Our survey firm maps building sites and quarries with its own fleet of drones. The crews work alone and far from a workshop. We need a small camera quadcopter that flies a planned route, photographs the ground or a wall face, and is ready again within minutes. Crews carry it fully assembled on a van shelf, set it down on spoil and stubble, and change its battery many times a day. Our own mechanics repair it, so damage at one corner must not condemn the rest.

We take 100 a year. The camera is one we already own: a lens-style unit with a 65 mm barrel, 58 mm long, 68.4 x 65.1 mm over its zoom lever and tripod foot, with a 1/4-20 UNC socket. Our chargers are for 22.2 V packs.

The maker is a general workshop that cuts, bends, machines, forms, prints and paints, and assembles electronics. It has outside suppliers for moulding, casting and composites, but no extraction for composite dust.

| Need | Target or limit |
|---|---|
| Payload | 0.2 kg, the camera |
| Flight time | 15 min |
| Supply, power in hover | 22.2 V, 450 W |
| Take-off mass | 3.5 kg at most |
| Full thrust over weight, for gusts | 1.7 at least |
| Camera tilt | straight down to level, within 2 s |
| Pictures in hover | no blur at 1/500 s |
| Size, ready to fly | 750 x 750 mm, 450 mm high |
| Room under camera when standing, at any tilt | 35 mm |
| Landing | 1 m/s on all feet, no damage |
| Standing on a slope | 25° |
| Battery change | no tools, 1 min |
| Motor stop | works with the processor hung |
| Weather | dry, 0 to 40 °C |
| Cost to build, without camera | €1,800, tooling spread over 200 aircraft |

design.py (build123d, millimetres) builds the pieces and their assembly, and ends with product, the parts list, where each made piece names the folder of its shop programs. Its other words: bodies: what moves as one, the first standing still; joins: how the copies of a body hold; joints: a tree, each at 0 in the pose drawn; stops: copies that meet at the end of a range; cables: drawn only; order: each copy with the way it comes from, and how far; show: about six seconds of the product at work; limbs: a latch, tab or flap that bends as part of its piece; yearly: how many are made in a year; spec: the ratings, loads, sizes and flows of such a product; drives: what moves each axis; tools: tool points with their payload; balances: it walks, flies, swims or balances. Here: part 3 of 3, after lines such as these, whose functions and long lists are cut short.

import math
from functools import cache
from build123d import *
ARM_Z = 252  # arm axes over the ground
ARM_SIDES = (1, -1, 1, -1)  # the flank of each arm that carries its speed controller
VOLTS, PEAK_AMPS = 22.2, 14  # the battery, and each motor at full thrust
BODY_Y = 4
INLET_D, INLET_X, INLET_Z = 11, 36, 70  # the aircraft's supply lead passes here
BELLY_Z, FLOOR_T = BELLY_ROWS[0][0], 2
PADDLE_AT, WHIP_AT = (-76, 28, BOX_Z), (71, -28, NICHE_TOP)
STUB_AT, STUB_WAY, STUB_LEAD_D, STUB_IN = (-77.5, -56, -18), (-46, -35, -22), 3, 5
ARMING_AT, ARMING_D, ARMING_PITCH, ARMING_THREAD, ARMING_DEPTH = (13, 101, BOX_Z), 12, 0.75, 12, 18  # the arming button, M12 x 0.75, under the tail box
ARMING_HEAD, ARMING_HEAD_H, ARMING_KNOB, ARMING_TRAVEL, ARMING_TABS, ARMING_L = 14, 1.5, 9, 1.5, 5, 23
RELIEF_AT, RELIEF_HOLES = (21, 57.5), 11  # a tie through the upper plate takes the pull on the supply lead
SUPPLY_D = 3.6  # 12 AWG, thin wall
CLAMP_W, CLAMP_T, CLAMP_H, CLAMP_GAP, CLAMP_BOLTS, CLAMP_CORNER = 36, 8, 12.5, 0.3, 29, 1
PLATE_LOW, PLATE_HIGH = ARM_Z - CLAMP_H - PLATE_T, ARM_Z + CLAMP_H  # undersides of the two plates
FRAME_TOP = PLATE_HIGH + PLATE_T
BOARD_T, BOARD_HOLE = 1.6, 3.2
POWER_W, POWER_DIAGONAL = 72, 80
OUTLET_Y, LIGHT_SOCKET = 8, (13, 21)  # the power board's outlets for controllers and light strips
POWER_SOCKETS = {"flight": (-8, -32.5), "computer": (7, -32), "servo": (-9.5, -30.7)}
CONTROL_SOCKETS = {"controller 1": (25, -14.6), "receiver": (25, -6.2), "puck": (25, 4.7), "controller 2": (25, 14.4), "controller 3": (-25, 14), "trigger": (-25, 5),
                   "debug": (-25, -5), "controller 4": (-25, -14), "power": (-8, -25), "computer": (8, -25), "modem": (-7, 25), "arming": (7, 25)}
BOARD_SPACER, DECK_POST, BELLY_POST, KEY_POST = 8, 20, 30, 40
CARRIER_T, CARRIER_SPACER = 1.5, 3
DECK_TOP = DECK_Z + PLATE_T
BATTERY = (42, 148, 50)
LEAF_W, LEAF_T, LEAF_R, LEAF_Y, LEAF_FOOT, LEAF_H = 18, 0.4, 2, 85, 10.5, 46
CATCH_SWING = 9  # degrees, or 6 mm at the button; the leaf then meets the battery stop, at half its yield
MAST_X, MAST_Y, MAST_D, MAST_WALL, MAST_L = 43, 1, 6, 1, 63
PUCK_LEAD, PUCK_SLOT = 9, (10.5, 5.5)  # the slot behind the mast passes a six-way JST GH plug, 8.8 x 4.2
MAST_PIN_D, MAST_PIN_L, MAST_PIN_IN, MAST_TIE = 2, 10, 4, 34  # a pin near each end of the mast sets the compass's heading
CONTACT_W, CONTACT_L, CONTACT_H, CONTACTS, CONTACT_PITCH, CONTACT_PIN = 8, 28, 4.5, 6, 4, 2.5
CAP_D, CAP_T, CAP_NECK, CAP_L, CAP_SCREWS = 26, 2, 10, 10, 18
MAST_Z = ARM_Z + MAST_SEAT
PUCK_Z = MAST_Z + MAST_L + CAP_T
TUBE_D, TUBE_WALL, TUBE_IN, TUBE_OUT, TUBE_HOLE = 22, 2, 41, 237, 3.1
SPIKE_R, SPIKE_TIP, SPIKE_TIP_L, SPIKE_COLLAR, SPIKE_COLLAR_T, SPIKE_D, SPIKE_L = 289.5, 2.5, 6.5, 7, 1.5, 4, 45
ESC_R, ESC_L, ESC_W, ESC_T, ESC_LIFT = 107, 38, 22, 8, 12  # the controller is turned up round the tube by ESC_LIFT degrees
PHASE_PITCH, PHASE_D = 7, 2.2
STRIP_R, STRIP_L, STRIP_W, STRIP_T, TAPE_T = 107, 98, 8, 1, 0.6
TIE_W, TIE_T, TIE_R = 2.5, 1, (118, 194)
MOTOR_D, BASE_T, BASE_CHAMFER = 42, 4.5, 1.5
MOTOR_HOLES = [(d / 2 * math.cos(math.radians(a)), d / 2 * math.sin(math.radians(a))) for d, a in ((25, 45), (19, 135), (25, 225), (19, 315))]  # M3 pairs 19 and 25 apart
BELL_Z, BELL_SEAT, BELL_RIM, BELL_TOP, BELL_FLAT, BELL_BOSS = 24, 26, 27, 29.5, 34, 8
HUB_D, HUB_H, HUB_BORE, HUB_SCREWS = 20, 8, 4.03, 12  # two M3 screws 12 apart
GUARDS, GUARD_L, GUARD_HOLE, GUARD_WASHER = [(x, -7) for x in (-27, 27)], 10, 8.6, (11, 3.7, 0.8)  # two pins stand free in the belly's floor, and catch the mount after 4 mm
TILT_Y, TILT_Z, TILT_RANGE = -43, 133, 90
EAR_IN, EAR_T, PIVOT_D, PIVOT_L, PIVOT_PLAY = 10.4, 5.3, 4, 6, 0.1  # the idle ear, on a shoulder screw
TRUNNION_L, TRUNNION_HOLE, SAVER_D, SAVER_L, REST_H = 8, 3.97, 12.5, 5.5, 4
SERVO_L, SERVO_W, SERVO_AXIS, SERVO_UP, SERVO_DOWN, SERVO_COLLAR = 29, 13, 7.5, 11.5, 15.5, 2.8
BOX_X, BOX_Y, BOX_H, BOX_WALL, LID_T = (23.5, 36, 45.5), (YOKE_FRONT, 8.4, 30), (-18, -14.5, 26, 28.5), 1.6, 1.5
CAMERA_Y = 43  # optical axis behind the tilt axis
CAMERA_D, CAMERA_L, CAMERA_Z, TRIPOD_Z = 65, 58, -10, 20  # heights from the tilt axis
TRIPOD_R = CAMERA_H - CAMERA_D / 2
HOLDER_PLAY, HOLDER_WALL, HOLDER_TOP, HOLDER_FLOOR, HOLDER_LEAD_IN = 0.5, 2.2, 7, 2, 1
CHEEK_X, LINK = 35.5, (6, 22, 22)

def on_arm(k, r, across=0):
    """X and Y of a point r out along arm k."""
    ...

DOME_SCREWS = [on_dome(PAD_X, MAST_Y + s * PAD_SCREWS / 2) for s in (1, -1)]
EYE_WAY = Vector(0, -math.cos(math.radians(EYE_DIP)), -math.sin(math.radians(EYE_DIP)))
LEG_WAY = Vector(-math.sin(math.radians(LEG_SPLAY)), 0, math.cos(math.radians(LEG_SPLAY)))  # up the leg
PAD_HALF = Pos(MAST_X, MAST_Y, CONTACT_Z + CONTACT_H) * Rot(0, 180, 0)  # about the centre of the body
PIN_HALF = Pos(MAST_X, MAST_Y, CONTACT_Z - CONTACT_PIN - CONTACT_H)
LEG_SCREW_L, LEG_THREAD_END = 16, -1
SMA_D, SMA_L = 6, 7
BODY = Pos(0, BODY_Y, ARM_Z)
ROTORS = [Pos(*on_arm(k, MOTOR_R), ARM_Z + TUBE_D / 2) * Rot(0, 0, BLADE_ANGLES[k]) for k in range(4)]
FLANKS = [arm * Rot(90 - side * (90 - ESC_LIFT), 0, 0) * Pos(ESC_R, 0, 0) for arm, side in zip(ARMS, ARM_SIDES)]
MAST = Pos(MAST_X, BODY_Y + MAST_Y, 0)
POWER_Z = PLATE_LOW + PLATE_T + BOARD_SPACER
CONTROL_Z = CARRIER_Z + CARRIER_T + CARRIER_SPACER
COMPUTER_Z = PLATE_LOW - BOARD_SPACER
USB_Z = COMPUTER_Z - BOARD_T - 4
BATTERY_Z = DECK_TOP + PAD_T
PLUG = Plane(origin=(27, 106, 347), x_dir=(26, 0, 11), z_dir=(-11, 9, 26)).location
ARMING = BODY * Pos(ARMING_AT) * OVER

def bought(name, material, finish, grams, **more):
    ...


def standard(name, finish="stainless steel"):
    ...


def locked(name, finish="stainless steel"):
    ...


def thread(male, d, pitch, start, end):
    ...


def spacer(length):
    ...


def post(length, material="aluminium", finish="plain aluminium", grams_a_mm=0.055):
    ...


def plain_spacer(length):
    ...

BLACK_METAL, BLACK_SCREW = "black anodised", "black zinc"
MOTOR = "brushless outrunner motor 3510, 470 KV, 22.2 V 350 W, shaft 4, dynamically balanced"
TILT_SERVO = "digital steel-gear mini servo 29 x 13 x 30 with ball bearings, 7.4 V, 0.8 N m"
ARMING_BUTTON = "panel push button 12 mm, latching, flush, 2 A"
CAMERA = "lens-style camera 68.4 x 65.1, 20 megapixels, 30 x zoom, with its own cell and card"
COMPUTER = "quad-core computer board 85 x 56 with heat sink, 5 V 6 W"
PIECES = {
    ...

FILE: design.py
    "Motor base": bought(MOTOR, "aluminium", BLACK_METAL, 18, threads=[thread(False, 3, 0.5, (x, y, 0), (x, y, BASE_T)) for x, y in MOTOR_HOLES]),
    "Stator core": bought(MOTOR, "silicon steel", "grey steel", 35),
    "Stator winding": bought(MOTOR, "copper", "copper", 20),
    "Bell": bought(MOTOR, "aluminium", BLACK_METAL, 11, threads=[thread(False, 3, 0.5, (s * HUB_SCREWS / 2, 0, BELL_TOP), (s * HUB_SCREWS / 2, 0, BELL_Z)) for s in (1, -1)]),
    "Flux ring": bought(MOTOR, "steel", "black zinc", 34),
    "Motor shaft": bought(MOTOR, "stainless steel", "stainless steel", 4),
    "Speed controller": bought("brushless speed controller 30 A, 6 cells, with leads and XT30 plug", "circuit board in shrink sleeve", "#4a1622 plastic", 24),
    "Battery": bought("lithium polymer flight pack, 6 cells, 22.2 V 5.8 Ah 25 C, with balance lead", "lithium polymer", "#c9ccd2 plastic", 790),
    "Battery plug": bought("EC5 connector pair, 120 A", "nylon", "#2447c8 plastic", 14),
    "Battery strap": bought("hook-and-loop battery strap 16 x 250 with buckle", "nylon webbing", "black fabric", 4, flexible=True),
    "Computer": bought(COMPUTER, "FR4", "green", 42),
    "Heat sink": bought(COMPUTER, "aluminium", BLACK_METAL, 14),
    "Vision camera": bought("global-shutter camera module with M12 lens, USB, 5 V 0.5 W", "plastic", "#0c0c0e plastic", 9),
    "Control receiver": bought("2.4 GHz control receiver with a remote stop output of its own, 5 V 0.3 W", "plastic", "black plastic", 10),
    "Wireless module": bought("wireless network module, USB, 5 V 1.5 W", "plastic", "#8a8d92 plastic", 12),
    "Telemetry modem": bought("920 MHz telemetry modem, 5 V 0.5 W", "plastic", "#30507a plastic", 12),
    "Trigger module": bought("camera trigger module, pulse in, 5 V 0.1 W", "plastic", "black plastic", 3),
    "Link module": bought("close-range picture transfer module, USB, 5 V 0.5 W", "plastic", "#55575b plastic", 5),
    "Antenna puck": bought("satellite receiver and compass puck 66 x 13, 5 V 0.3 W", "plastic", "#23272e plastic", 36,
                           threads=[thread(False, 3, 0.5, (0, s * CAP_SCREWS / 2, 0), (0, s * CAP_SCREWS / 2, 5)) for s in (1, -1)]),
    "Paddle antenna": bought("dual-band blade antenna on an SMA bulkhead", "plastic", "#2b2d30 plastic", 18, threads=[thread(True, SMA_D, 0.75, (0, 0, 0), (0, 0, SMA_L))]),
    "Whip antenna": bought("2.4 GHz whip antenna on an SMA bulkhead", "plastic", "#202226 plastic", 7, threads=[thread(True, SMA_D, 0.75, (0, 0, 0), (0, 0, SMA_L - 1))]),
    "Stub antenna": bought("920 MHz sleeve antenna on a semi-rigid lead", "plastic", "#1d2350 plastic", 7),
    "Servo case": bought(TILT_SERVO, "plastic", "black plastic", 24),
    "Servo output": bought(TILT_SERVO, "steel", "steel", 2),
    "Servo saver": bought("servo saver for a 25-tooth spline, hexagon 8, gives way at 0.6 N m", "aluminium", BLACK_METAL, 3),
    "Arming switch": bought(ARMING_BUTTON, "stainless steel 304", "stainless steel", 5, threads=[thread(True, ARMING_D, ARMING_PITCH, (0, 0, 0), (0, 0, -ARMING_THREAD))]),
    "Arming button": bought(ARMING_BUTTON, "stainless steel 304", "stainless steel", 0.8),
    "Arming nut": bought(ARMING_BUTTON, "nickel brass", "nickel", 1.1, threads=[thread(False, ARMING_D, ARMING_PITCH, (0, 0, -FLOOR_T), (0, 0, -FLOOR_T - 3))]),
    "Contact pins": bought("spring-pin connector, 6 ways at 4 mm, stroke 3, gold, 20,000 matings, with JST GH socket", "plastic", "black plastic", 2),
    "Contact pads": bought("target connector, 6 gold pads at 4 mm, with JST GH socket", "plastic", "black plastic", 1.5),
    "Camera": bought(CAMERA, "plastic", "#17171a plastic", 183,
                     threads=[thread(False, 6.35, 1.27, (0, TRIPOD_R, TRIPOD_Z - CAMERA_Z), (0, TRIPOD_R - 6, TRIPOD_Z - CAMERA_Z))]),
    "Camera lens": bought(CAMERA, "glass", "#101828 gloss paint", 10),
    "Damper": bought("hollow damper ball 13 x 10, pull-through, 1.4 N/mm", "silicone", "black rubber", 1),
    "Board damper": bought("hollow damper ball 9 x 6, pull-through, 0.6 N/mm", "silicone", "black rubber", 0.4),
    "Grommet": bought("edge grommet strip for 1.5 mm panel, 85 long", "rubber", "black rubber", 0.6),
    "Strip tape": bought("double-sided acrylic foam tape 8 x 1.1", "foam", "#3a3a3c plastic", 0.6),
    "Controller tie": bought("cable tie 2.5 x 160, nylon, 80 N", "pa66", "black plastic", 0.4, flexible=True),
    "Lead tie": bought("cable tie 2.5 x 100, nylon, 80 N", "pa66", "black plastic", 0.3, flexible=True),
    "Supply tie": bought("cable tie 2.5 x 100, nylon, 80 N", "pa66", "black plastic", 0.3, flexible=True),
    "Mast tie": bought("cable tie 2.5 x 100, nylon, 80 N", "pa66", "black plastic", 0.3, flexible=True),
    "Edge spacer": spacer(2 * CLAMP_H),
    "Belly post": post(BELLY_POST),
    "Deck post": post(DECK_POST),
    "Key post": post(KEY_POST, "nylon", "black plastic", 0.025),
    "Board spacer": spacer(BOARD_SPACER),
    "Carrier spacer": plain_spacer(CARRIER_SPACER),
    "Guard spacer": plain_spacer(GUARD_L),
    "Guard washer": bought("large or penny washer ISO7093 M3.5, 11 x 0.8, zinc steel", "steel", "zinc steel", 0.5),
    "Mast pin": bought("slotted spring pin ISO 8752 2 x 10, heavy duty, 2.82 kN", "spring steel", "oiled spring steel", 0.15, flexible=True),
    "Pivot screw": bought("shoulder screw 4 x 6, M3, with nylon locking patch", "steel", BLACK_SCREW, 1.6, threads=[thread(True, 3, 0.5, (0, 0, -PIVOT_L), (0, 0, -PIVOT_L - 5))]),
    "Tripod screw": bought("button head screw 1/4-20 UNC x 5/16, with nylon locking patch", "steel", BLACK_SCREW, 3.5, threads=[thread(True, 6.35, 1.27, (0, 0, 0), (0, 0, -7.9))]),
    "Clamp bolt": locked("ISO7380 M3x35"),  # threaded to the head
    "Clamp nut": standard("ISO10511 M3"),
    "Arm pin": standard("ISO2338 3x28"),
    "Trunnion": standard(f"ISO2338 {PIVOT_D}x{TRUNNION_L}"),
    "Plate screw": locked("ISO7380 M3x8"),
    "Edge screw": locked("ISO7380 M3x8"),
    "Deck screw": locked("ISO7380 M3x8"),
    "Board screw": locked("ISO7380 M3x5"),
    "Spacer screw": locked("ISO7380 M3x5"),
    "Carrier screw": locked("ISO7380 M3x8"),
    "Guard screw": locked("ISO7380 M3x16"),
    "Bracket screw": locked("ISO4762 M3x18", BLACK_SCREW),
    "Leg screw": locked(f"ISO4762 M3x{LEG_SCREW_L}"),
    "Foot screw": standard("ISO4762 M2.5x16", BLACK_SCREW),
    "Foot nut": standard("ISO10511 M2.5", BLACK_SCREW),
    "Spike nut": standard("ISO10511 M4"),
    "Motor screw": locked("ISO7380 M3x8"),
    "Propeller screw": locked("ISO7380 M3x20"),
    "Cover screw": locked("ISO7380 M3x10", BLACK_SCREW),
    "Leaf screw": standard("TAPPING 2.9x9.5"),
    "Post screw": standard("TAPPING 2.9x9.5"),
    "Button screw": standard("TAPPING 2.2x4.5"),
    "Dome screw": standard("TAPPING 2.2x6.5", "#e5262c gloss paint"),
    "Small screw": standard("TAPPING 2.2x6.5", BLACK_SCREW),
    "Puck screw": locked("ISO7380 M3x6"),
    "Yoke screw": locked("ISO4762 M3x6"),
    "Antenna nut": standard("ISO4035 M6x0.75", "brass"),
    "Insert": standard("INSERT M3x4", "brass"),
}


def copies(name, first, last=None):
    return [f"{name}-{n}" for n in range(first, (last or first) + 1)]


def of_arm(name, k, each=1):
    return copies(name, k * each + 1, (k + 1) * each)


UP, DOWN = [0, 0, 1], [0, 0, -1]
HUBS = ["Gold hub-1", "Silver hub-1", "Gold hub-2", "Silver hub-2"]
PROPELLERS = ["Clockwise propeller-1", "Anticlockwise propeller-1", "Clockwise propeller-2", "Anticlockwise propeller-2"]
LIGHTS = ["Front light strip-1", "Rear light strip-1", "Rear light strip-2", "Front light strip-2"]
ROTOR_NAMES = ["rotor front left", "rotor rear left", "rotor rear right", "rotor front right"]
CATCHES = ["nose catch", "tail catch"]


def rotor_copies(k):
    return [*[f"{name}-{k + 1}" for name in ("Bell", "Flux ring", "Motor shaft", "Propeller cap")], *of_arm("Propeller screw", k, 2), HUBS[k], PROPELLERS[k]]


def arm_joins(k):
    """The arm itself is held by the four bolts of its two root clamps."""
    n = k + 1
    return [
        *[[f"Arm pin-{n}", plate, "press"] for plate in ("Lower plate-1", "Upper plate-1")],
        [f"Leg-{n}", f"Leg bracket-{n}", "glue"],  # leg and bracket are changed as one
        [f"Foot-{n}", f"Leg-{n}", "clamp"],
        [f"Controller cradle-{n}", f"Arm-{n}", "glue"],
        [f"Speed controller-{n}", f"Controller cradle-{n}", "glue"],  # double-sided tape
        [f"Strip tape-{n}", f"Arm-{n}", "glue"],
        [LIGHTS[k], f"Strip tape-{n}", "glue"],
        [f"Controller tie-{n}", f"Arm-{n}", "tie"],
        [f"Lead tie-{n}", f"Arm-{n}", "tie"],
    ]


def put(what, way=None, travel=30):
    step = {"put": [what] if isinstance(what, str) else what}
    return {**step, "from": list(way), "travel": travel} if way else step


def arm_steps(k):
    """Builds one arm with its motor, leg and foot."""
    n, out, across = k + 1, [*on_arm(k, 1), 0], [*on_arm(k, 0, 1), 0]
    inward = [-v for v in out]
    down_leg = [*on_arm(k, -LEG_WAY.X), -LEG_WAY.Z]
    flank = list(FLANKS[k].y_axis.direction)
    return [
        {"group": f"foot {n}", "steps": [
            put(f"Foot-{n}"), put(f"Spike-{n}", DOWN, 50), put(f"Spike nut-{n}", UP), put(f"Foot screw-{n}", [-v for v in across]), put(f"Foot nut-{n}", across)]},
        {"group": f"arm {n}", "steps": [
            put(f"Arm-{n}"),
            put(f"Motor mount-{n}", out),
            put([f"{name}-{n}" for name in ("Motor base", "Stator core", "Stator winding", "Bell", "Flux ring", "Motor shaft")], UP),
            put(of_arm("Motor screw", k, 4), DOWN),
            put(f"Leg bracket-{n}", DOWN),
            put(of_arm("Bracket screw", k, 2), DOWN),
            put(f"Leg-{n}", down_leg),
            put(f"Leg screw-{n}", out),
            put(f"@foot {n}", down_leg),
            put(f"Controller cradle-{n}", flank),
            put(f"Speed controller-{n}", inward, 45),
            put(f"Strip tape-{n}", DOWN),
            put(LIGHTS[k], DOWN),
            {"put": [f"Controller tie-{n}", f"Lead tie-{n}"], "in_place": "tied"}]},
    ]


ORDER = [
    *[step for k in range(4) for step in arm_steps(k)],
    {"group": "upper plate", "steps": [put("Upper plate-1"), put(copies("Grommet", 5, 8), UP), put(copies("Board damper", 1, 4), UP), put("Carrier-1", UP)]},
    {"group": "deck", "steps": [
        put("Battery deck-1"),
        put(copies("Catch leaf", 1, 2) + ["Battery pad-1", "Contact post-1", "Key post-1"], UP),
        put(copies("Battery stop", 1, 2), UP, 50),
        put(copies("Leaf screw", 1, 4) + copies("Post screw", 1, 2) + ["Plate screw-5"], DOWN),
        put("Contact pins-1", UP)]},
    {"group": "camera", "steps": [
        put("Camera holder-1"), put(["Camera-1", "Camera lens-1"], UP, 70), put("Tripod screw-1", [0, 1, 0]), put("Link module-1", [-1, 0, 0])]},
    {"group": "yoke", "steps": [
        put("Yoke-1"), put("Insert-1", [0, -1, 0]), put("Insert-2", [-1, 0, 0])]},
    {"group": "servo", "steps": [put(["Servo case-1", "Servo output-1"]), put("Servo saver-1", [-1, 0, 0])]},
    {"group": "camera mount", "steps": [
        put("Hanger-1"),
        put(copies("Damper", 1, 4), UP),
        put("@yoke", [0, 1, 0], 80),
        put("Yoke screw-1", [0, -1, 0]),
        put("@camera", [0, 1, 0], 90),
        put("Pivot screw-1", [-1, 0, 0]),
        put("Trunnion-1", [1, 0, 0], 55),
        put("@servo", [1, 0, 0], 45),
        put(copies("Small screw", 3, 4), [1, 0, 0]),
        put("Trigger module-1", [1, 0, 0]),
        put("Servo lid-1", [1, 0, 0]),
        put(copies("Small screw", 5, 6), [1, 0, 0])]},
    # The camera mount is hung on the open belly, and its leads are passed up through the floor
    {"group": "belly", "steps": [
        put("Belly-1"),
        put("Vision camera-1", -EYE_WAY, 40),
        put(copies("Small screw", 1, 2), -EYE_WAY),
        put(["Paddle antenna-1", "Whip antenna-1"], DOWN, 35),
        put(copies("Antenna nut", 1, 2), UP, 60),
        put("Stub antenna-1", Vector(STUB_WAY).normalized()),
        put(["Arming switch-1", "Arming button-1"], DOWN),
        put("Arming nut-1", UP, 60),
        put("@camera mount", DOWN),
        put(copies("Guard spacer", 1, 2), UP, 60),
        put(copies("Guard washer", 1, 2), UP, 60),
        put(copies("Guard screw", 1, 2), UP, 60),
        put(["Control receiver-1", "Wireless module-1"], UP, 60),
        {"put": ["Telemetry modem-1"], "path": [[0, 0, 20], [0, -20, 0], [0, 0, 40]]}]},
    {"group": "mast", "steps": [put("Mast foot-1"), put("Mast-1", UP), put("Mast pin-1", [-1, 0, 0]), put("Contact pads-1", DOWN)]},
    {"group": "puck", "steps": [put("Antenna puck-1"), put("Mast cap-1", DOWN), put(copies("Puck screw", 1, 2), DOWN)]},
    {"group": "dome", "steps": [
        put("Dome-1"), put("Bezel-1", [0, -1, 0]), put("Bezel-2", [0, 1, 0]), put("@mast", DOWN, 90),
        *[put(f"Dome screw-{n}", place.z_axis.direction) for n, place in enumerate(DOME_SCREWS, 1)],
        put("@puck", UP), put("Mast pin-2", [1, 0, 0], 40), {"put": ["Mast tie-1"], "in_place": "tied"}]},
    put("Lower plate-1"),
    put(copies("Grommet", 1, 4), UP),
    put(copies("Board spacer", 1, 4) + copies("Edge spacer", 1, 4), UP),
    put(copies("Spacer screw", 1, 4) + copies("Edge screw", 1, 4), DOWN),
    *[step for k in range(8) for step in (put(f"Clamp seat-{k + 1}", UP), put(f"Clamp half-{k + 1}", UP), put(of_arm("Clamp bolt", k, 2), DOWN, 45))],
    put(copies("Board spacer", 5, 8) + copies("Belly post", 1, 4), DOWN),
    put(copies("Spacer screw", 5, 8) + copies("Plate screw", 1, 4), UP),
    put("Power board-1", UP),
    put(copies("Board screw", 1, 4), UP),
    put("@upper plate", UP, 50),

    put(copies("Arm pin", 1, 4), UP, 45),
    # The clamps' bolts are left half a turn loose until the arms have been pushed home on their pins
    *[put(f"@arm {k + 1}", [*on_arm(k, 1), 0], 60) for k in range(4)],
    put(copies("Clamp nut", 1, 12) + copies("Deck post", 1, 4), UP),
    put(["Computer-1", "Heat sink-1"], DOWN, 40),
    put(copies("Board screw", 5, 8), DOWN),
    put(copies("Carrier spacer", 1, 4), UP),
    put("Flight controller-1", UP),
    put(copies("Carrier screw", 1, 4), UP),
    {"put": ["Supply tie-1"], "in_place": "tied"},
    put("@deck", UP),
    put(copies("Deck screw", 1, 4), UP),
    put(copies("Shell lug", 1, 2), UP, 50),
    put(copies("Cover screw", 1, 4), UP, 60),
    put("Shell-1", UP, 100),
    put("Catch button-1", [0, -1, 0]),
    put("Catch button-2", [0, 1, 0]),
    put(copies("Button screw", 1, 2), [0, 1, 0], 15),
    put(copies("Button screw", 3, 4), [0, -1, 0], 15),
    # The belly's leads are 100 mm longer than drawn, and are plugged in while it is held below the frame
    put("@belly", DOWN, 60),
    put(copies("Cover screw", 5, 8), DOWN),
    put("Battery-1", UP, 60),
    {"put": copies("Battery strap", 1, 2), "in_place": "wound"},
    {**put("@dome", UP, 60), "aside": {name: [0, way * 4.6, 0] for n, way in ((1, 1), (2, -1)) for name in [f"Catch button-{n}", *copies("Button screw", 2 * n - 1, 2 * n)]}},
    put("Battery plug-1", UP),
    put(HUBS, UP),
    put(PROPELLERS, UP),
    put(copies("Propeller cap", 1, 4), UP),
    put(copies("Propeller screw", 1, 8), UP),
]


def cable(d, finish, points, moving=0):
    """A cable through points of the frame; the last few may ride on the camera."""
    p = [Vector(point) for point in points]
    ways = [(b - a).normalized() for a, b in zip(p, p[1:])]
    ways = [ways[0], *[(a + b).normalized() for a, b in zip(ways, ways[1:])], ways[-1]]
    bodies = ["frame"] * (len(p) - moving) + ["camera"] * moving
    return {"d": d, "finish": finish, "through": [[body, [round(v, 1) for v in point], [round(v, 3) for v in way]] for body, point, way in zip(bodies, p, ways)]}


def arm_cables(k):
    side = ARM_SIDES[k]
    sx, sy = (math.copysign(1, v) for v in on_arm(k, 1))
    top = POWER_Z + BOARD_T

    def beside(r, across, z):
        return (*on_arm(k, r, side * across), ARM_Z + z)

    def round_tube(r, angle, radius=TUBE_D / 2 + PHASE_D / 2 + 0.15):
        return beside(r, radius * math.cos(math.radians(angle)), radius * math.sin(math.radians(angle)))

    supply = [cable(2.6, colour, [(sx * POWER_W / 2, sy * (OUTLET_Y + s * 2.5), top + 2.6), (sx * 46, sy * (OUTLET_Y + 1 + s * 2.5), top + 3 + s * 0.5), beside(62, 25, 1 + s * 1.5),
                                  beside(82, 21.5, 2.5 + s * 2), beside(97, 17.3 - s * 0.6, 3.4 + s * 2.4), beside(ESC_R, 16.3 - s * 0.6, 3.4 + s * 2.6)])
              for s, colour in ((-sx * sy, "red rubber"), (sx * sy, "black rubber"))]
    x, y = CONTROL_SOCKETS[f"controller {k + 1}"]
    pulse = cable(1.5, "white plastic", [(x + sx * 2, y, CONTROL_Z + 3.6), (sx * 37, sy * 11, CONTROL_Z + 2), (sx * 46, sy * 5, FRAME_TOP + 1.5), (sx * 52, sy * 7, PLATE_HIGH - 4),
                                         beside(64, 25, 7.5), beside(83, 24.5, 5), beside(97, 20, 4), beside(ESC_R, 18.8, 4)])
    phases = [cable(PHASE_D, "black rubber", [
        round_tube(ESC_R + ESC_L, ESC_LIFT + 23 * n, 16.5 + 1.4 * abs(n)), round_tube(ESC_R + ESC_L + 6, ESC_LIFT + 23 * n, 16.3 + 1.4 * abs(n)), round_tube(175, ESC_LIFT + 12 * n, 13),
        round_tube(TIE_R[1], ESC_LIFT + 10.5 * n), round_tube(204, 25 + 12 * n), round_tube(213, 50 + 13 * n), round_tube(222, 76 + 12 * n), round_tube(232, 90 + 10.5 * n, 12.8),
        round_tube(240, 90 + 9.5 * n, 14.3), round_tube(244.5, 90 + 7 * n, 19)]) for n in (-1, 0, 1)]
    light = cable(1.5, "black plastic", [(sx * LIGHT_SOCKET[0], sy * LIGHT_SOCKET[1], top + 4), (sx * 16, sy * 19, top + 10), (sx * 27, sy * 15, top + 12), beside(46, 22, 6),
                                         beside(62, 21.5, -4), beside(82, 20.8, -8), beside(87.5, 14, -10.5), beside(90, 4, -12.9), beside(96, 0, -13.5), beside(STRIP_R + 0.5, 0, -14)])
    return [*supply, pulse, *phases, light]


def from_controller(socket):
    """Where a lead leaves one of the flight controller's sockets."""
    x, y = CONTROL_SOCKETS[socket]
    out = Vector(math.copysign(1, x), 0, 0) if abs(x) > abs(y) else Vector(0, math.copysign(1, y), 0)
    start = Vector(x, y, CONTROL_Z + 3.6)
    return [start + out * 2, start + out * 10 - Vector(0, 0, 0.5)]


def flat_lead(points, colours=("orange", "red", "brown")):
    """A servo lead: signal, plus and minus side by side."""
    return [cable(1.2, f"{colour} plastic", [Vector(point) + Vector(0.9, 0.9, 0) * (k - (len(colours) - 1) / 2) for point in points]) for k, colour in enumerate(colours)]


def on_plug(x, z):
    return (PLUG * Pos(x, 0, z)).position


def on_body(place, *point):
    return (BODY * place * Pos(point)).position


# Rails
#   22.2 V, 20 A in hover and 57 A at full thrust: battery, EC5 plug (the isolator), 12 AWG pair, XT60 inlet of the power board, shunt, a fuse for each branch.
#   Three converters on the power board, each with a 2 A fuse before it and a fuse of its own at its output:
#     5 V flight rail, 1 A: seven-way lead to the flight controller, which makes its own 3.3 V and feeds puck, receiver, modem and trigger module through a 0.2 A resettable fuse each.
#     5 V computer rail, 2 A, fused at 2.5 A: a two-way lead.
#     7.4 V servo rail, 2 A: the servo's own three-way lead, from a socket under the power board.
# Loads
#   Each motor, 14 A peak: its 30 A controller, by three 18 AWG phase leads; the controller has a 16 AWG pair from an XT30 outlet (20 A fuse) and a pulse lead from a gated timer output.
#   Each light strip, 20 mA at 22.2 V: a two-way lead from the power board (one 0.5 A fuse and one transistor for all four).
#   Tilt servo, 1.5 A when its saver gives way: its pulse, like the lights' signal, comes down the seven-way lead.
#   Trigger module: a three-way lead from a timer output. The looped lead joins trigger module and camera.
#   Puck: serial port and an I2C bus of its own, across the dome's spring contacts. Control receiver, modem, computer: a serial port each.
#   Vision camera, wireless module, link module: the computer's USB sockets.
# Stop
#   The receiver's stop output runs through the latching arming button to AND gates in the four pulse lines. If either is open, no pulse reaches a controller,
#   whatever the processor does, and the controllers stop their motors. The button is under the tail, 100 mm below the propellers; pulling the blue plug cuts every rail.
#   The arm lights burn steadily while the aircraft is safe, and flash, with the buzzer, when it is armed, has no fix or is low on charge.
#   The pack has no cut-off of its own, which would drop the aircraft: the flight controller reads its voltage and current, and lands at 21 V. It is charged outside, on a balancer.
CABLES = [
    *[lead for k in range(4) for lead in arm_cables(k)],
    *[cable(SUPPLY_D, colour, [(s * 4, 77, BATTERY_Z + BATTERY[2] - 1), (s * 4, 80, 347), (s * 4 + 3, 87, 358), on_plug(s * 5 - 4, 23) - Vector(0, 10, 2), on_plug(s * 5, 15), on_plug(s * 5, 0),
                          on_plug(s * 5, -15), on_plug(s * 3.5, -21) - Vector(0, 3, 0), (INLET_X + s * 2, 88, ARM_Z + INLET_Z + 0.5), (INLET_X + s * 2, 78, ARM_Z + INLET_Z - 1),
                          (38 + s * 2, 66, 309), (41 + s * 1.4, 60 - s * 1.4, 289), (35 + s * 0.4, RELIEF_AT[1] - s * 1.9, 273), (RELIEF_AT[0], RELIEF_AT[1] - s * 1.9, FRAME_TOP + 2.1),
                          (11 + s * 0.3, 56.5 - s * 1.9, 269.4), (3 + s * 1.8, 53 - s * 1.2, 265), (s * 3.4, 46, 258), (s * 3.6, POWER_W / 2, POWER_Z + BOARD_T + 4)])
      for s, colour in ((1, "red rubber"), (-1, "black rubber"))],
    cable(3, "black plastic", [*from_controller("power"), (-7, -47, 269), (-7, -49, 260), (-8, -43, 252.5), (POWER_SOCKETS["flight"][0], -35, POWER_Z + BOARD_T + 2)]),
    cable(2.4, "red plastic", [(POWER_SOCKETS["computer"][0], -35, POWER_Z + BOARD_T + 2.5), (7, -42, 251), (7, -49, 242), (5, -47, 230), (2, -39, 225.5), (0, -30, COMPUTER_Z - BOARD_T - 0.5)]),
    cable(3, "grey plastic", [*from_controller("computer"), (6, -50, 268), (3, -56, 253), (3, -55, 234), (12, -42, 222), (22, -29, 219.5), (23.5, -21, USB_Z)]),
    cable(2.6, "#b8481e plastic", [*from_controller("puck"), (48, 8, 281), (54, 20, 287), (50, 32, 299), (44, 33, 309), on_body(PIN_HALF, 0, 22, CONTACT_H / 2),
                                   on_body(PIN_HALF, 0, CONTACT_L / 2 - 1.5, CONTACT_H / 2)]),
    cable(2.6, "#b8481e plastic", [on_body(PAD_HALF, 0, CONTACT_L / 2 - 1.5, CONTACT_H / 2), on_body(PAD_HALF, 0, 22, CONTACT_H / 2),
                                   *[(MAST * Pos(point)).position for point in ((0, 28, 327), (0, 22, 334), (0, 12, 337), (0, PUCK_LEAD - 0.5, 346), (0, MAST_D / 2 + 1.5, MAST_Z + MAST_TIE),
                                                                                (3, 9, 375), (10, 19, PUCK_Z))]]),
    *flat_lead([*from_controller("receiver"), (49, -2, 270), (56, 0, 255), (55, 3, 237), (46, 11, 222), (37, 20, 215.5), (22, 24.5, 212), (9, 29, 210), (11, 38, 209.5), (22, 39, 209.5)],
               ("yellow", "orange", "red", "brown")),  # the yellow core is the stop line
    cable(1.5, "black plastic", [(21.5, 43, 209.5), (13, 44, 209.5), (12, 51, 211), (24, 52, 214), (38, 44, 216.5), (50, 33, 218), (62, 12, 225), (62, -8, 232), (66, -19, 237),
                                 Vector(WHIP_AT) + Vector(0, BODY_Y, ARM_Z + SMA_L - 1)]),
    *[cable(1.2, "yellow plastic", [*[Vector(point) + Vector(0.65 * s, 0, 0) for point in (*from_controller("arming"), (4, 48, 277), (-1, 57.5, 269), (-2, 58.5, 255), (0, 58.5, 238), (6, 75, 234))],
                                    (ARMING * Pos(s * ARMING_TABS / 2, 6, -ARMING_L - 7)).position, (ARMING * Pos(s * ARMING_TABS / 2, 0, -ARMING_L)).position]) for s in (1, -1)],
    cable(3, "grey plastic", [*from_controller("modem"), (-7.5, 46, 270), (-7.5, 55, 261), (-7.5, 57, 238), (-9, 56, 225), (-9, 59, 215), (-9, 67, 211.5), (-9, 77.5, 211.5)]),
    cable(1.5, "black plastic", [(-19, 77.5, 211.5), (-20, 69, 211.5), (-36, 58, 213), (-58, 36, 222), (-63, 10, 227), (-64, -30, 231), (-68, -43, 235),
                                 Vector(STUB_AT) + Vector(0, BODY_Y, ARM_Z) - Vector(STUB_WAY).normalized() * (STUB_IN - 2)]),
    cable(1.5, "black plastic", [(-0.5, -46, 209), (-12, -45, 209), (-30, -42, 211), (-50, -32, 215), (-63, -10, 217), (-73, 15, 221), (-76, 28, 220), Vector(PADDLE_AT) + Vector(0, BODY_Y, ARM_Z + SMA_L)]),
    cable(3, "black plastic", [(-18, 52, USB_Z), (-22, 61, 223.5), (-34, 59, 222), (-40, 35, 220), (-42, -25, 219), (-37, -46, 215), (-22, -53, 209.5), (-0.5, -53, 209)]),
    cable(3, "black plastic", [(18, 52, USB_Z), (21, 61, 223.5), (33, 59, 222), (37, 35, 220), (37, -25, 220), (22, -54, 223), (7, -63, 226), (0, -72.4, 223.5)]),
    *flat_lead([(POWER_SOCKETS["servo"][0], -35, POWER_Z - 3), (-9, -42, 244), (-6, -48, 238), (-6, -45, 227), (-6, -32, 214), (-5, -16, 209.5), (-2, -7.5, 205.5), (5, -8.5, 197), (20, -12, 189),
                  (36, -18, 181), (41, -26, 173), (41, -38, 167), (41, TILT_Y, TILT_Z + SERVO_L - SERVO_AXIS)]),
    cable(3, "black plastic", [*from_controller("trigger"), (-49, 2.5, 270), (-55, 2.5, 255), (-54, 2.5, 237), (-40, 0, 221), (-20, -2, 213), (-4, -3.5, 206), (5, -3.5, 197), (20, -5.5, 189),
                               (37, -12.5, 182), (42, -21, 169), (42, -23, TILT_Z + BOX_H[2] - 2), (41, -23, 148)]),
    cable(2.8, "black plastic", [(41, -19, 148), (41, -18, 160), (47, -6, 169), (58, 22, 171), (70, 52, 171), (85, 55, 171), (88, 36, 172), (66, 16, 175), (44, 11, 177), (31, 10, 178)], moving=2),
    cable(2, "black plastic", [(0, 52, USB_Z), (0, 61, 220), (0, 57, 211.5), (-2, 30, 209.5), (-6, 4, 209.5), (-8, -5, 205), (-11, -6, 196), (-19, 4, 190), (-24, 26, 189), (-44, 36, 188),
                               (-62, 22, 184), (-66, 2, 177), (-46, -8, 175), (-38.5, -7, TILT_Z + HOLDER_TOP + 2 + LINK[2] - 1)], moving=2),
]

TURNS = 1440
product = {
    "name": "Survey quadcopter with lens-style camera",
    "yearly": 100,
    "pieces": PIECES,
    "bodies": {
        "frame": ["Lower plate-1"],
        **{name: rotor_copies(k) for k, name in enumerate(ROTOR_NAMES)},
        "camera": ["Camera holder-1", "Camera-1", "Camera lens-1", "Tripod screw-1", "Link module-1", "Servo output-1", "Servo saver-1"],
        "arming button": ["Arming button-1"],
    },
    "joins": [
        *[join for k in range(4) for join in arm_joins(k)],
        *[[name, "Belly-1", "glue"] for name in ("Control receiver-1", "Wireless module-1", "Telemetry modem-1")],  # double-sided tape
        ["Stub antenna-1", "Belly-1", "glue"],
        *[[name, "Dome-1", "glue"] for name in copies("Bezel", 1, 2)],
        *[[name, "Shell-1", "glue"] for name in copies("Shell lug", 1, 2)],
        *[[name, "Yoke-1", "press"] for name in copies("Insert", 1, 2)],  # knurled, and melted in
        *[[name, "Battery-1", "tie"] for name in copies("Battery strap", 1, 2)],  # closed by hook and loop
        ["Supply tie-1", "Upper plate-1", "tie"],
        ["Battery pad-1", "Battery deck-1", "glue"],
        ["Heat sink-1", "Computer-1", "glue"],
        ["Camera lens-1", "Camera-1", "glue"],  # it is part of the bought camera
        ["Trunnion-1", "Yoke-1", "press"],
        ["Servo saver-1", "Servo output-1", "press"],  # on its spline
        ["Mast foot-1", "Dome-1", "glue"],
        ["Mast-1", "Mast foot-1", "glue"],
        ["Mast cap-1", "Mast-1", "glue"],
        *[[name, "Mast-1", "press"] for name in copies("Mast pin", 1, 2)],
        ["Mast tie-1", "Mast-1", "tie"],
        ["Contact pads-1", "Mast foot-1", "glue"],
        ["Contact pins-1", "Contact post-1", "glue"],
        ["Trigger module-1", "Yoke-1", "glue"],  # double-sided tape
        ["Link module-1", "Camera holder-1", "glue"],  # double-sided tape
    ],
    "joints": [
        *[{"name": name, "type": "hinge", "on": "frame", "moves": name, "at": list(ROTORS[k].position), "axis": UP if k % 2 else DOWN} for k, name in enumerate(ROTOR_NAMES)],
        {"name": "camera tilt", "type": "hinge", "on": "frame", "moves": "camera", "at": [0, TILT_Y, TILT_Z], "axis": [-1, 0, 0], "range": [0, TILT_RANGE]},
        {"name": "arming", "type": "slide", "on": "frame", "moves": "arming button", "at": list(ARMING.position), "axis": UP, "range": [0, ARMING_TRAVEL]},
    ],
    "limbs": [{"name": name, "of": f"Catch leaf-{k + 1}", "box": [[-LEAF_W, -1, LEAF_R + LEAF_T], [LEAF_W, 1, LEAF_H + 1]], "range": [0, CATCH_SWING],
               "at": [0, BODY_Y + way * (LEAF_Y - LEAF_T / 2), DECK_TOP + LEAF_R + LEAF_T], "axis": [way, 0, 0], "with": [f"Catch button-{k + 1}", *of_arm("Button screw", k, 2)]}
              for k, (name, way) in enumerate(zip(CATCHES, (-1, 1)))],
    "stops": [
        *[{"joint": name, "at": CATCH_SWING, "between": [name, f"Battery stop-{n}"]} for n, name in enumerate(CATCHES, 1)],
        # The aircraft lands with its camera level: the weight then holds the camera on this rest, as it does with the power off
        {"joint": "camera tilt", "at": TILT_RANGE, "between": ["Camera holder-1", "Yoke-1"]},
    ],
    "drives": [
        # 470 KV gives 0.020 N m an ampere: 10 A continuous, 14 A at full thrust, 8,400 rpm under the propeller
        *[{"joint": name, "by": [f"Stator core-{k + 1}", f"Flux ring-{k + 1}"], "rated": 0.2, "peak": 0.28, "speed": 8400 * 6} for k, name in enumerate(ROTOR_NAMES)],
        # A third of the servo's stall torque, against 0.24 N m at most that the camera asks at full thrust; the saver sets the peak
        {"joint": "camera tilt", "by": ["Servo case-1", "Servo output-1"], "rated": 0.27, "peak": 0.6, "speed": 60},
    ],
    "tools": [{"on": "Camera holder-1", "at": [0, TILT_Y + CAMERA_Y, TILT_Z + TRIPOD_Z], "payload_kg": 0}],
    "balances": True,
    "cables": CABLES,
    "order": ORDER,
    "show": [
        {"light": True, "seconds": 0.5},
        {"move": {name: TURNS / 4 for name in ROTOR_NAMES}, "seconds": 1},
        {"move": {**{name: TURNS for name in ROTOR_NAMES}, "camera tilt": TILT_RANGE}, "seconds": 2, "steady": True},
        {"move": {**{name: 1.5 * TURNS for name in ROTOR_NAMES}, "camera tilt": TILT_RANGE / 2}, "seconds": 1.2, "steady": True},
        {"move": {**{name: 2 * TURNS for name in ROTOR_NAMES}, "camera tilt": 0}, "seconds": 1.3, "steady": True},
    ],
    "spec": {
        "grams": 3000,
        "size": [None, None, 405],
        "volts": VOLTS,
        "watts": 450,
        "run_hours": 0.25,
        "mates": [["Camera-1", "1/4-20"]],
        "loads": [
            *[{"on": f"Motor mount-{k + 1}", "newtons": 15, "way": UP, "at": list(ROTORS[k].position)} for k in range(4)],  # full thrust of each rotor
            *[{"on": f"Spike-{k + 1}", "newtons": 175, "way": UP, "at": [*on_arm(k, SPIKE_R), 0]} for k in range(4)],  # a landing at 1 m/s, on all four at once
        ],
    },
}
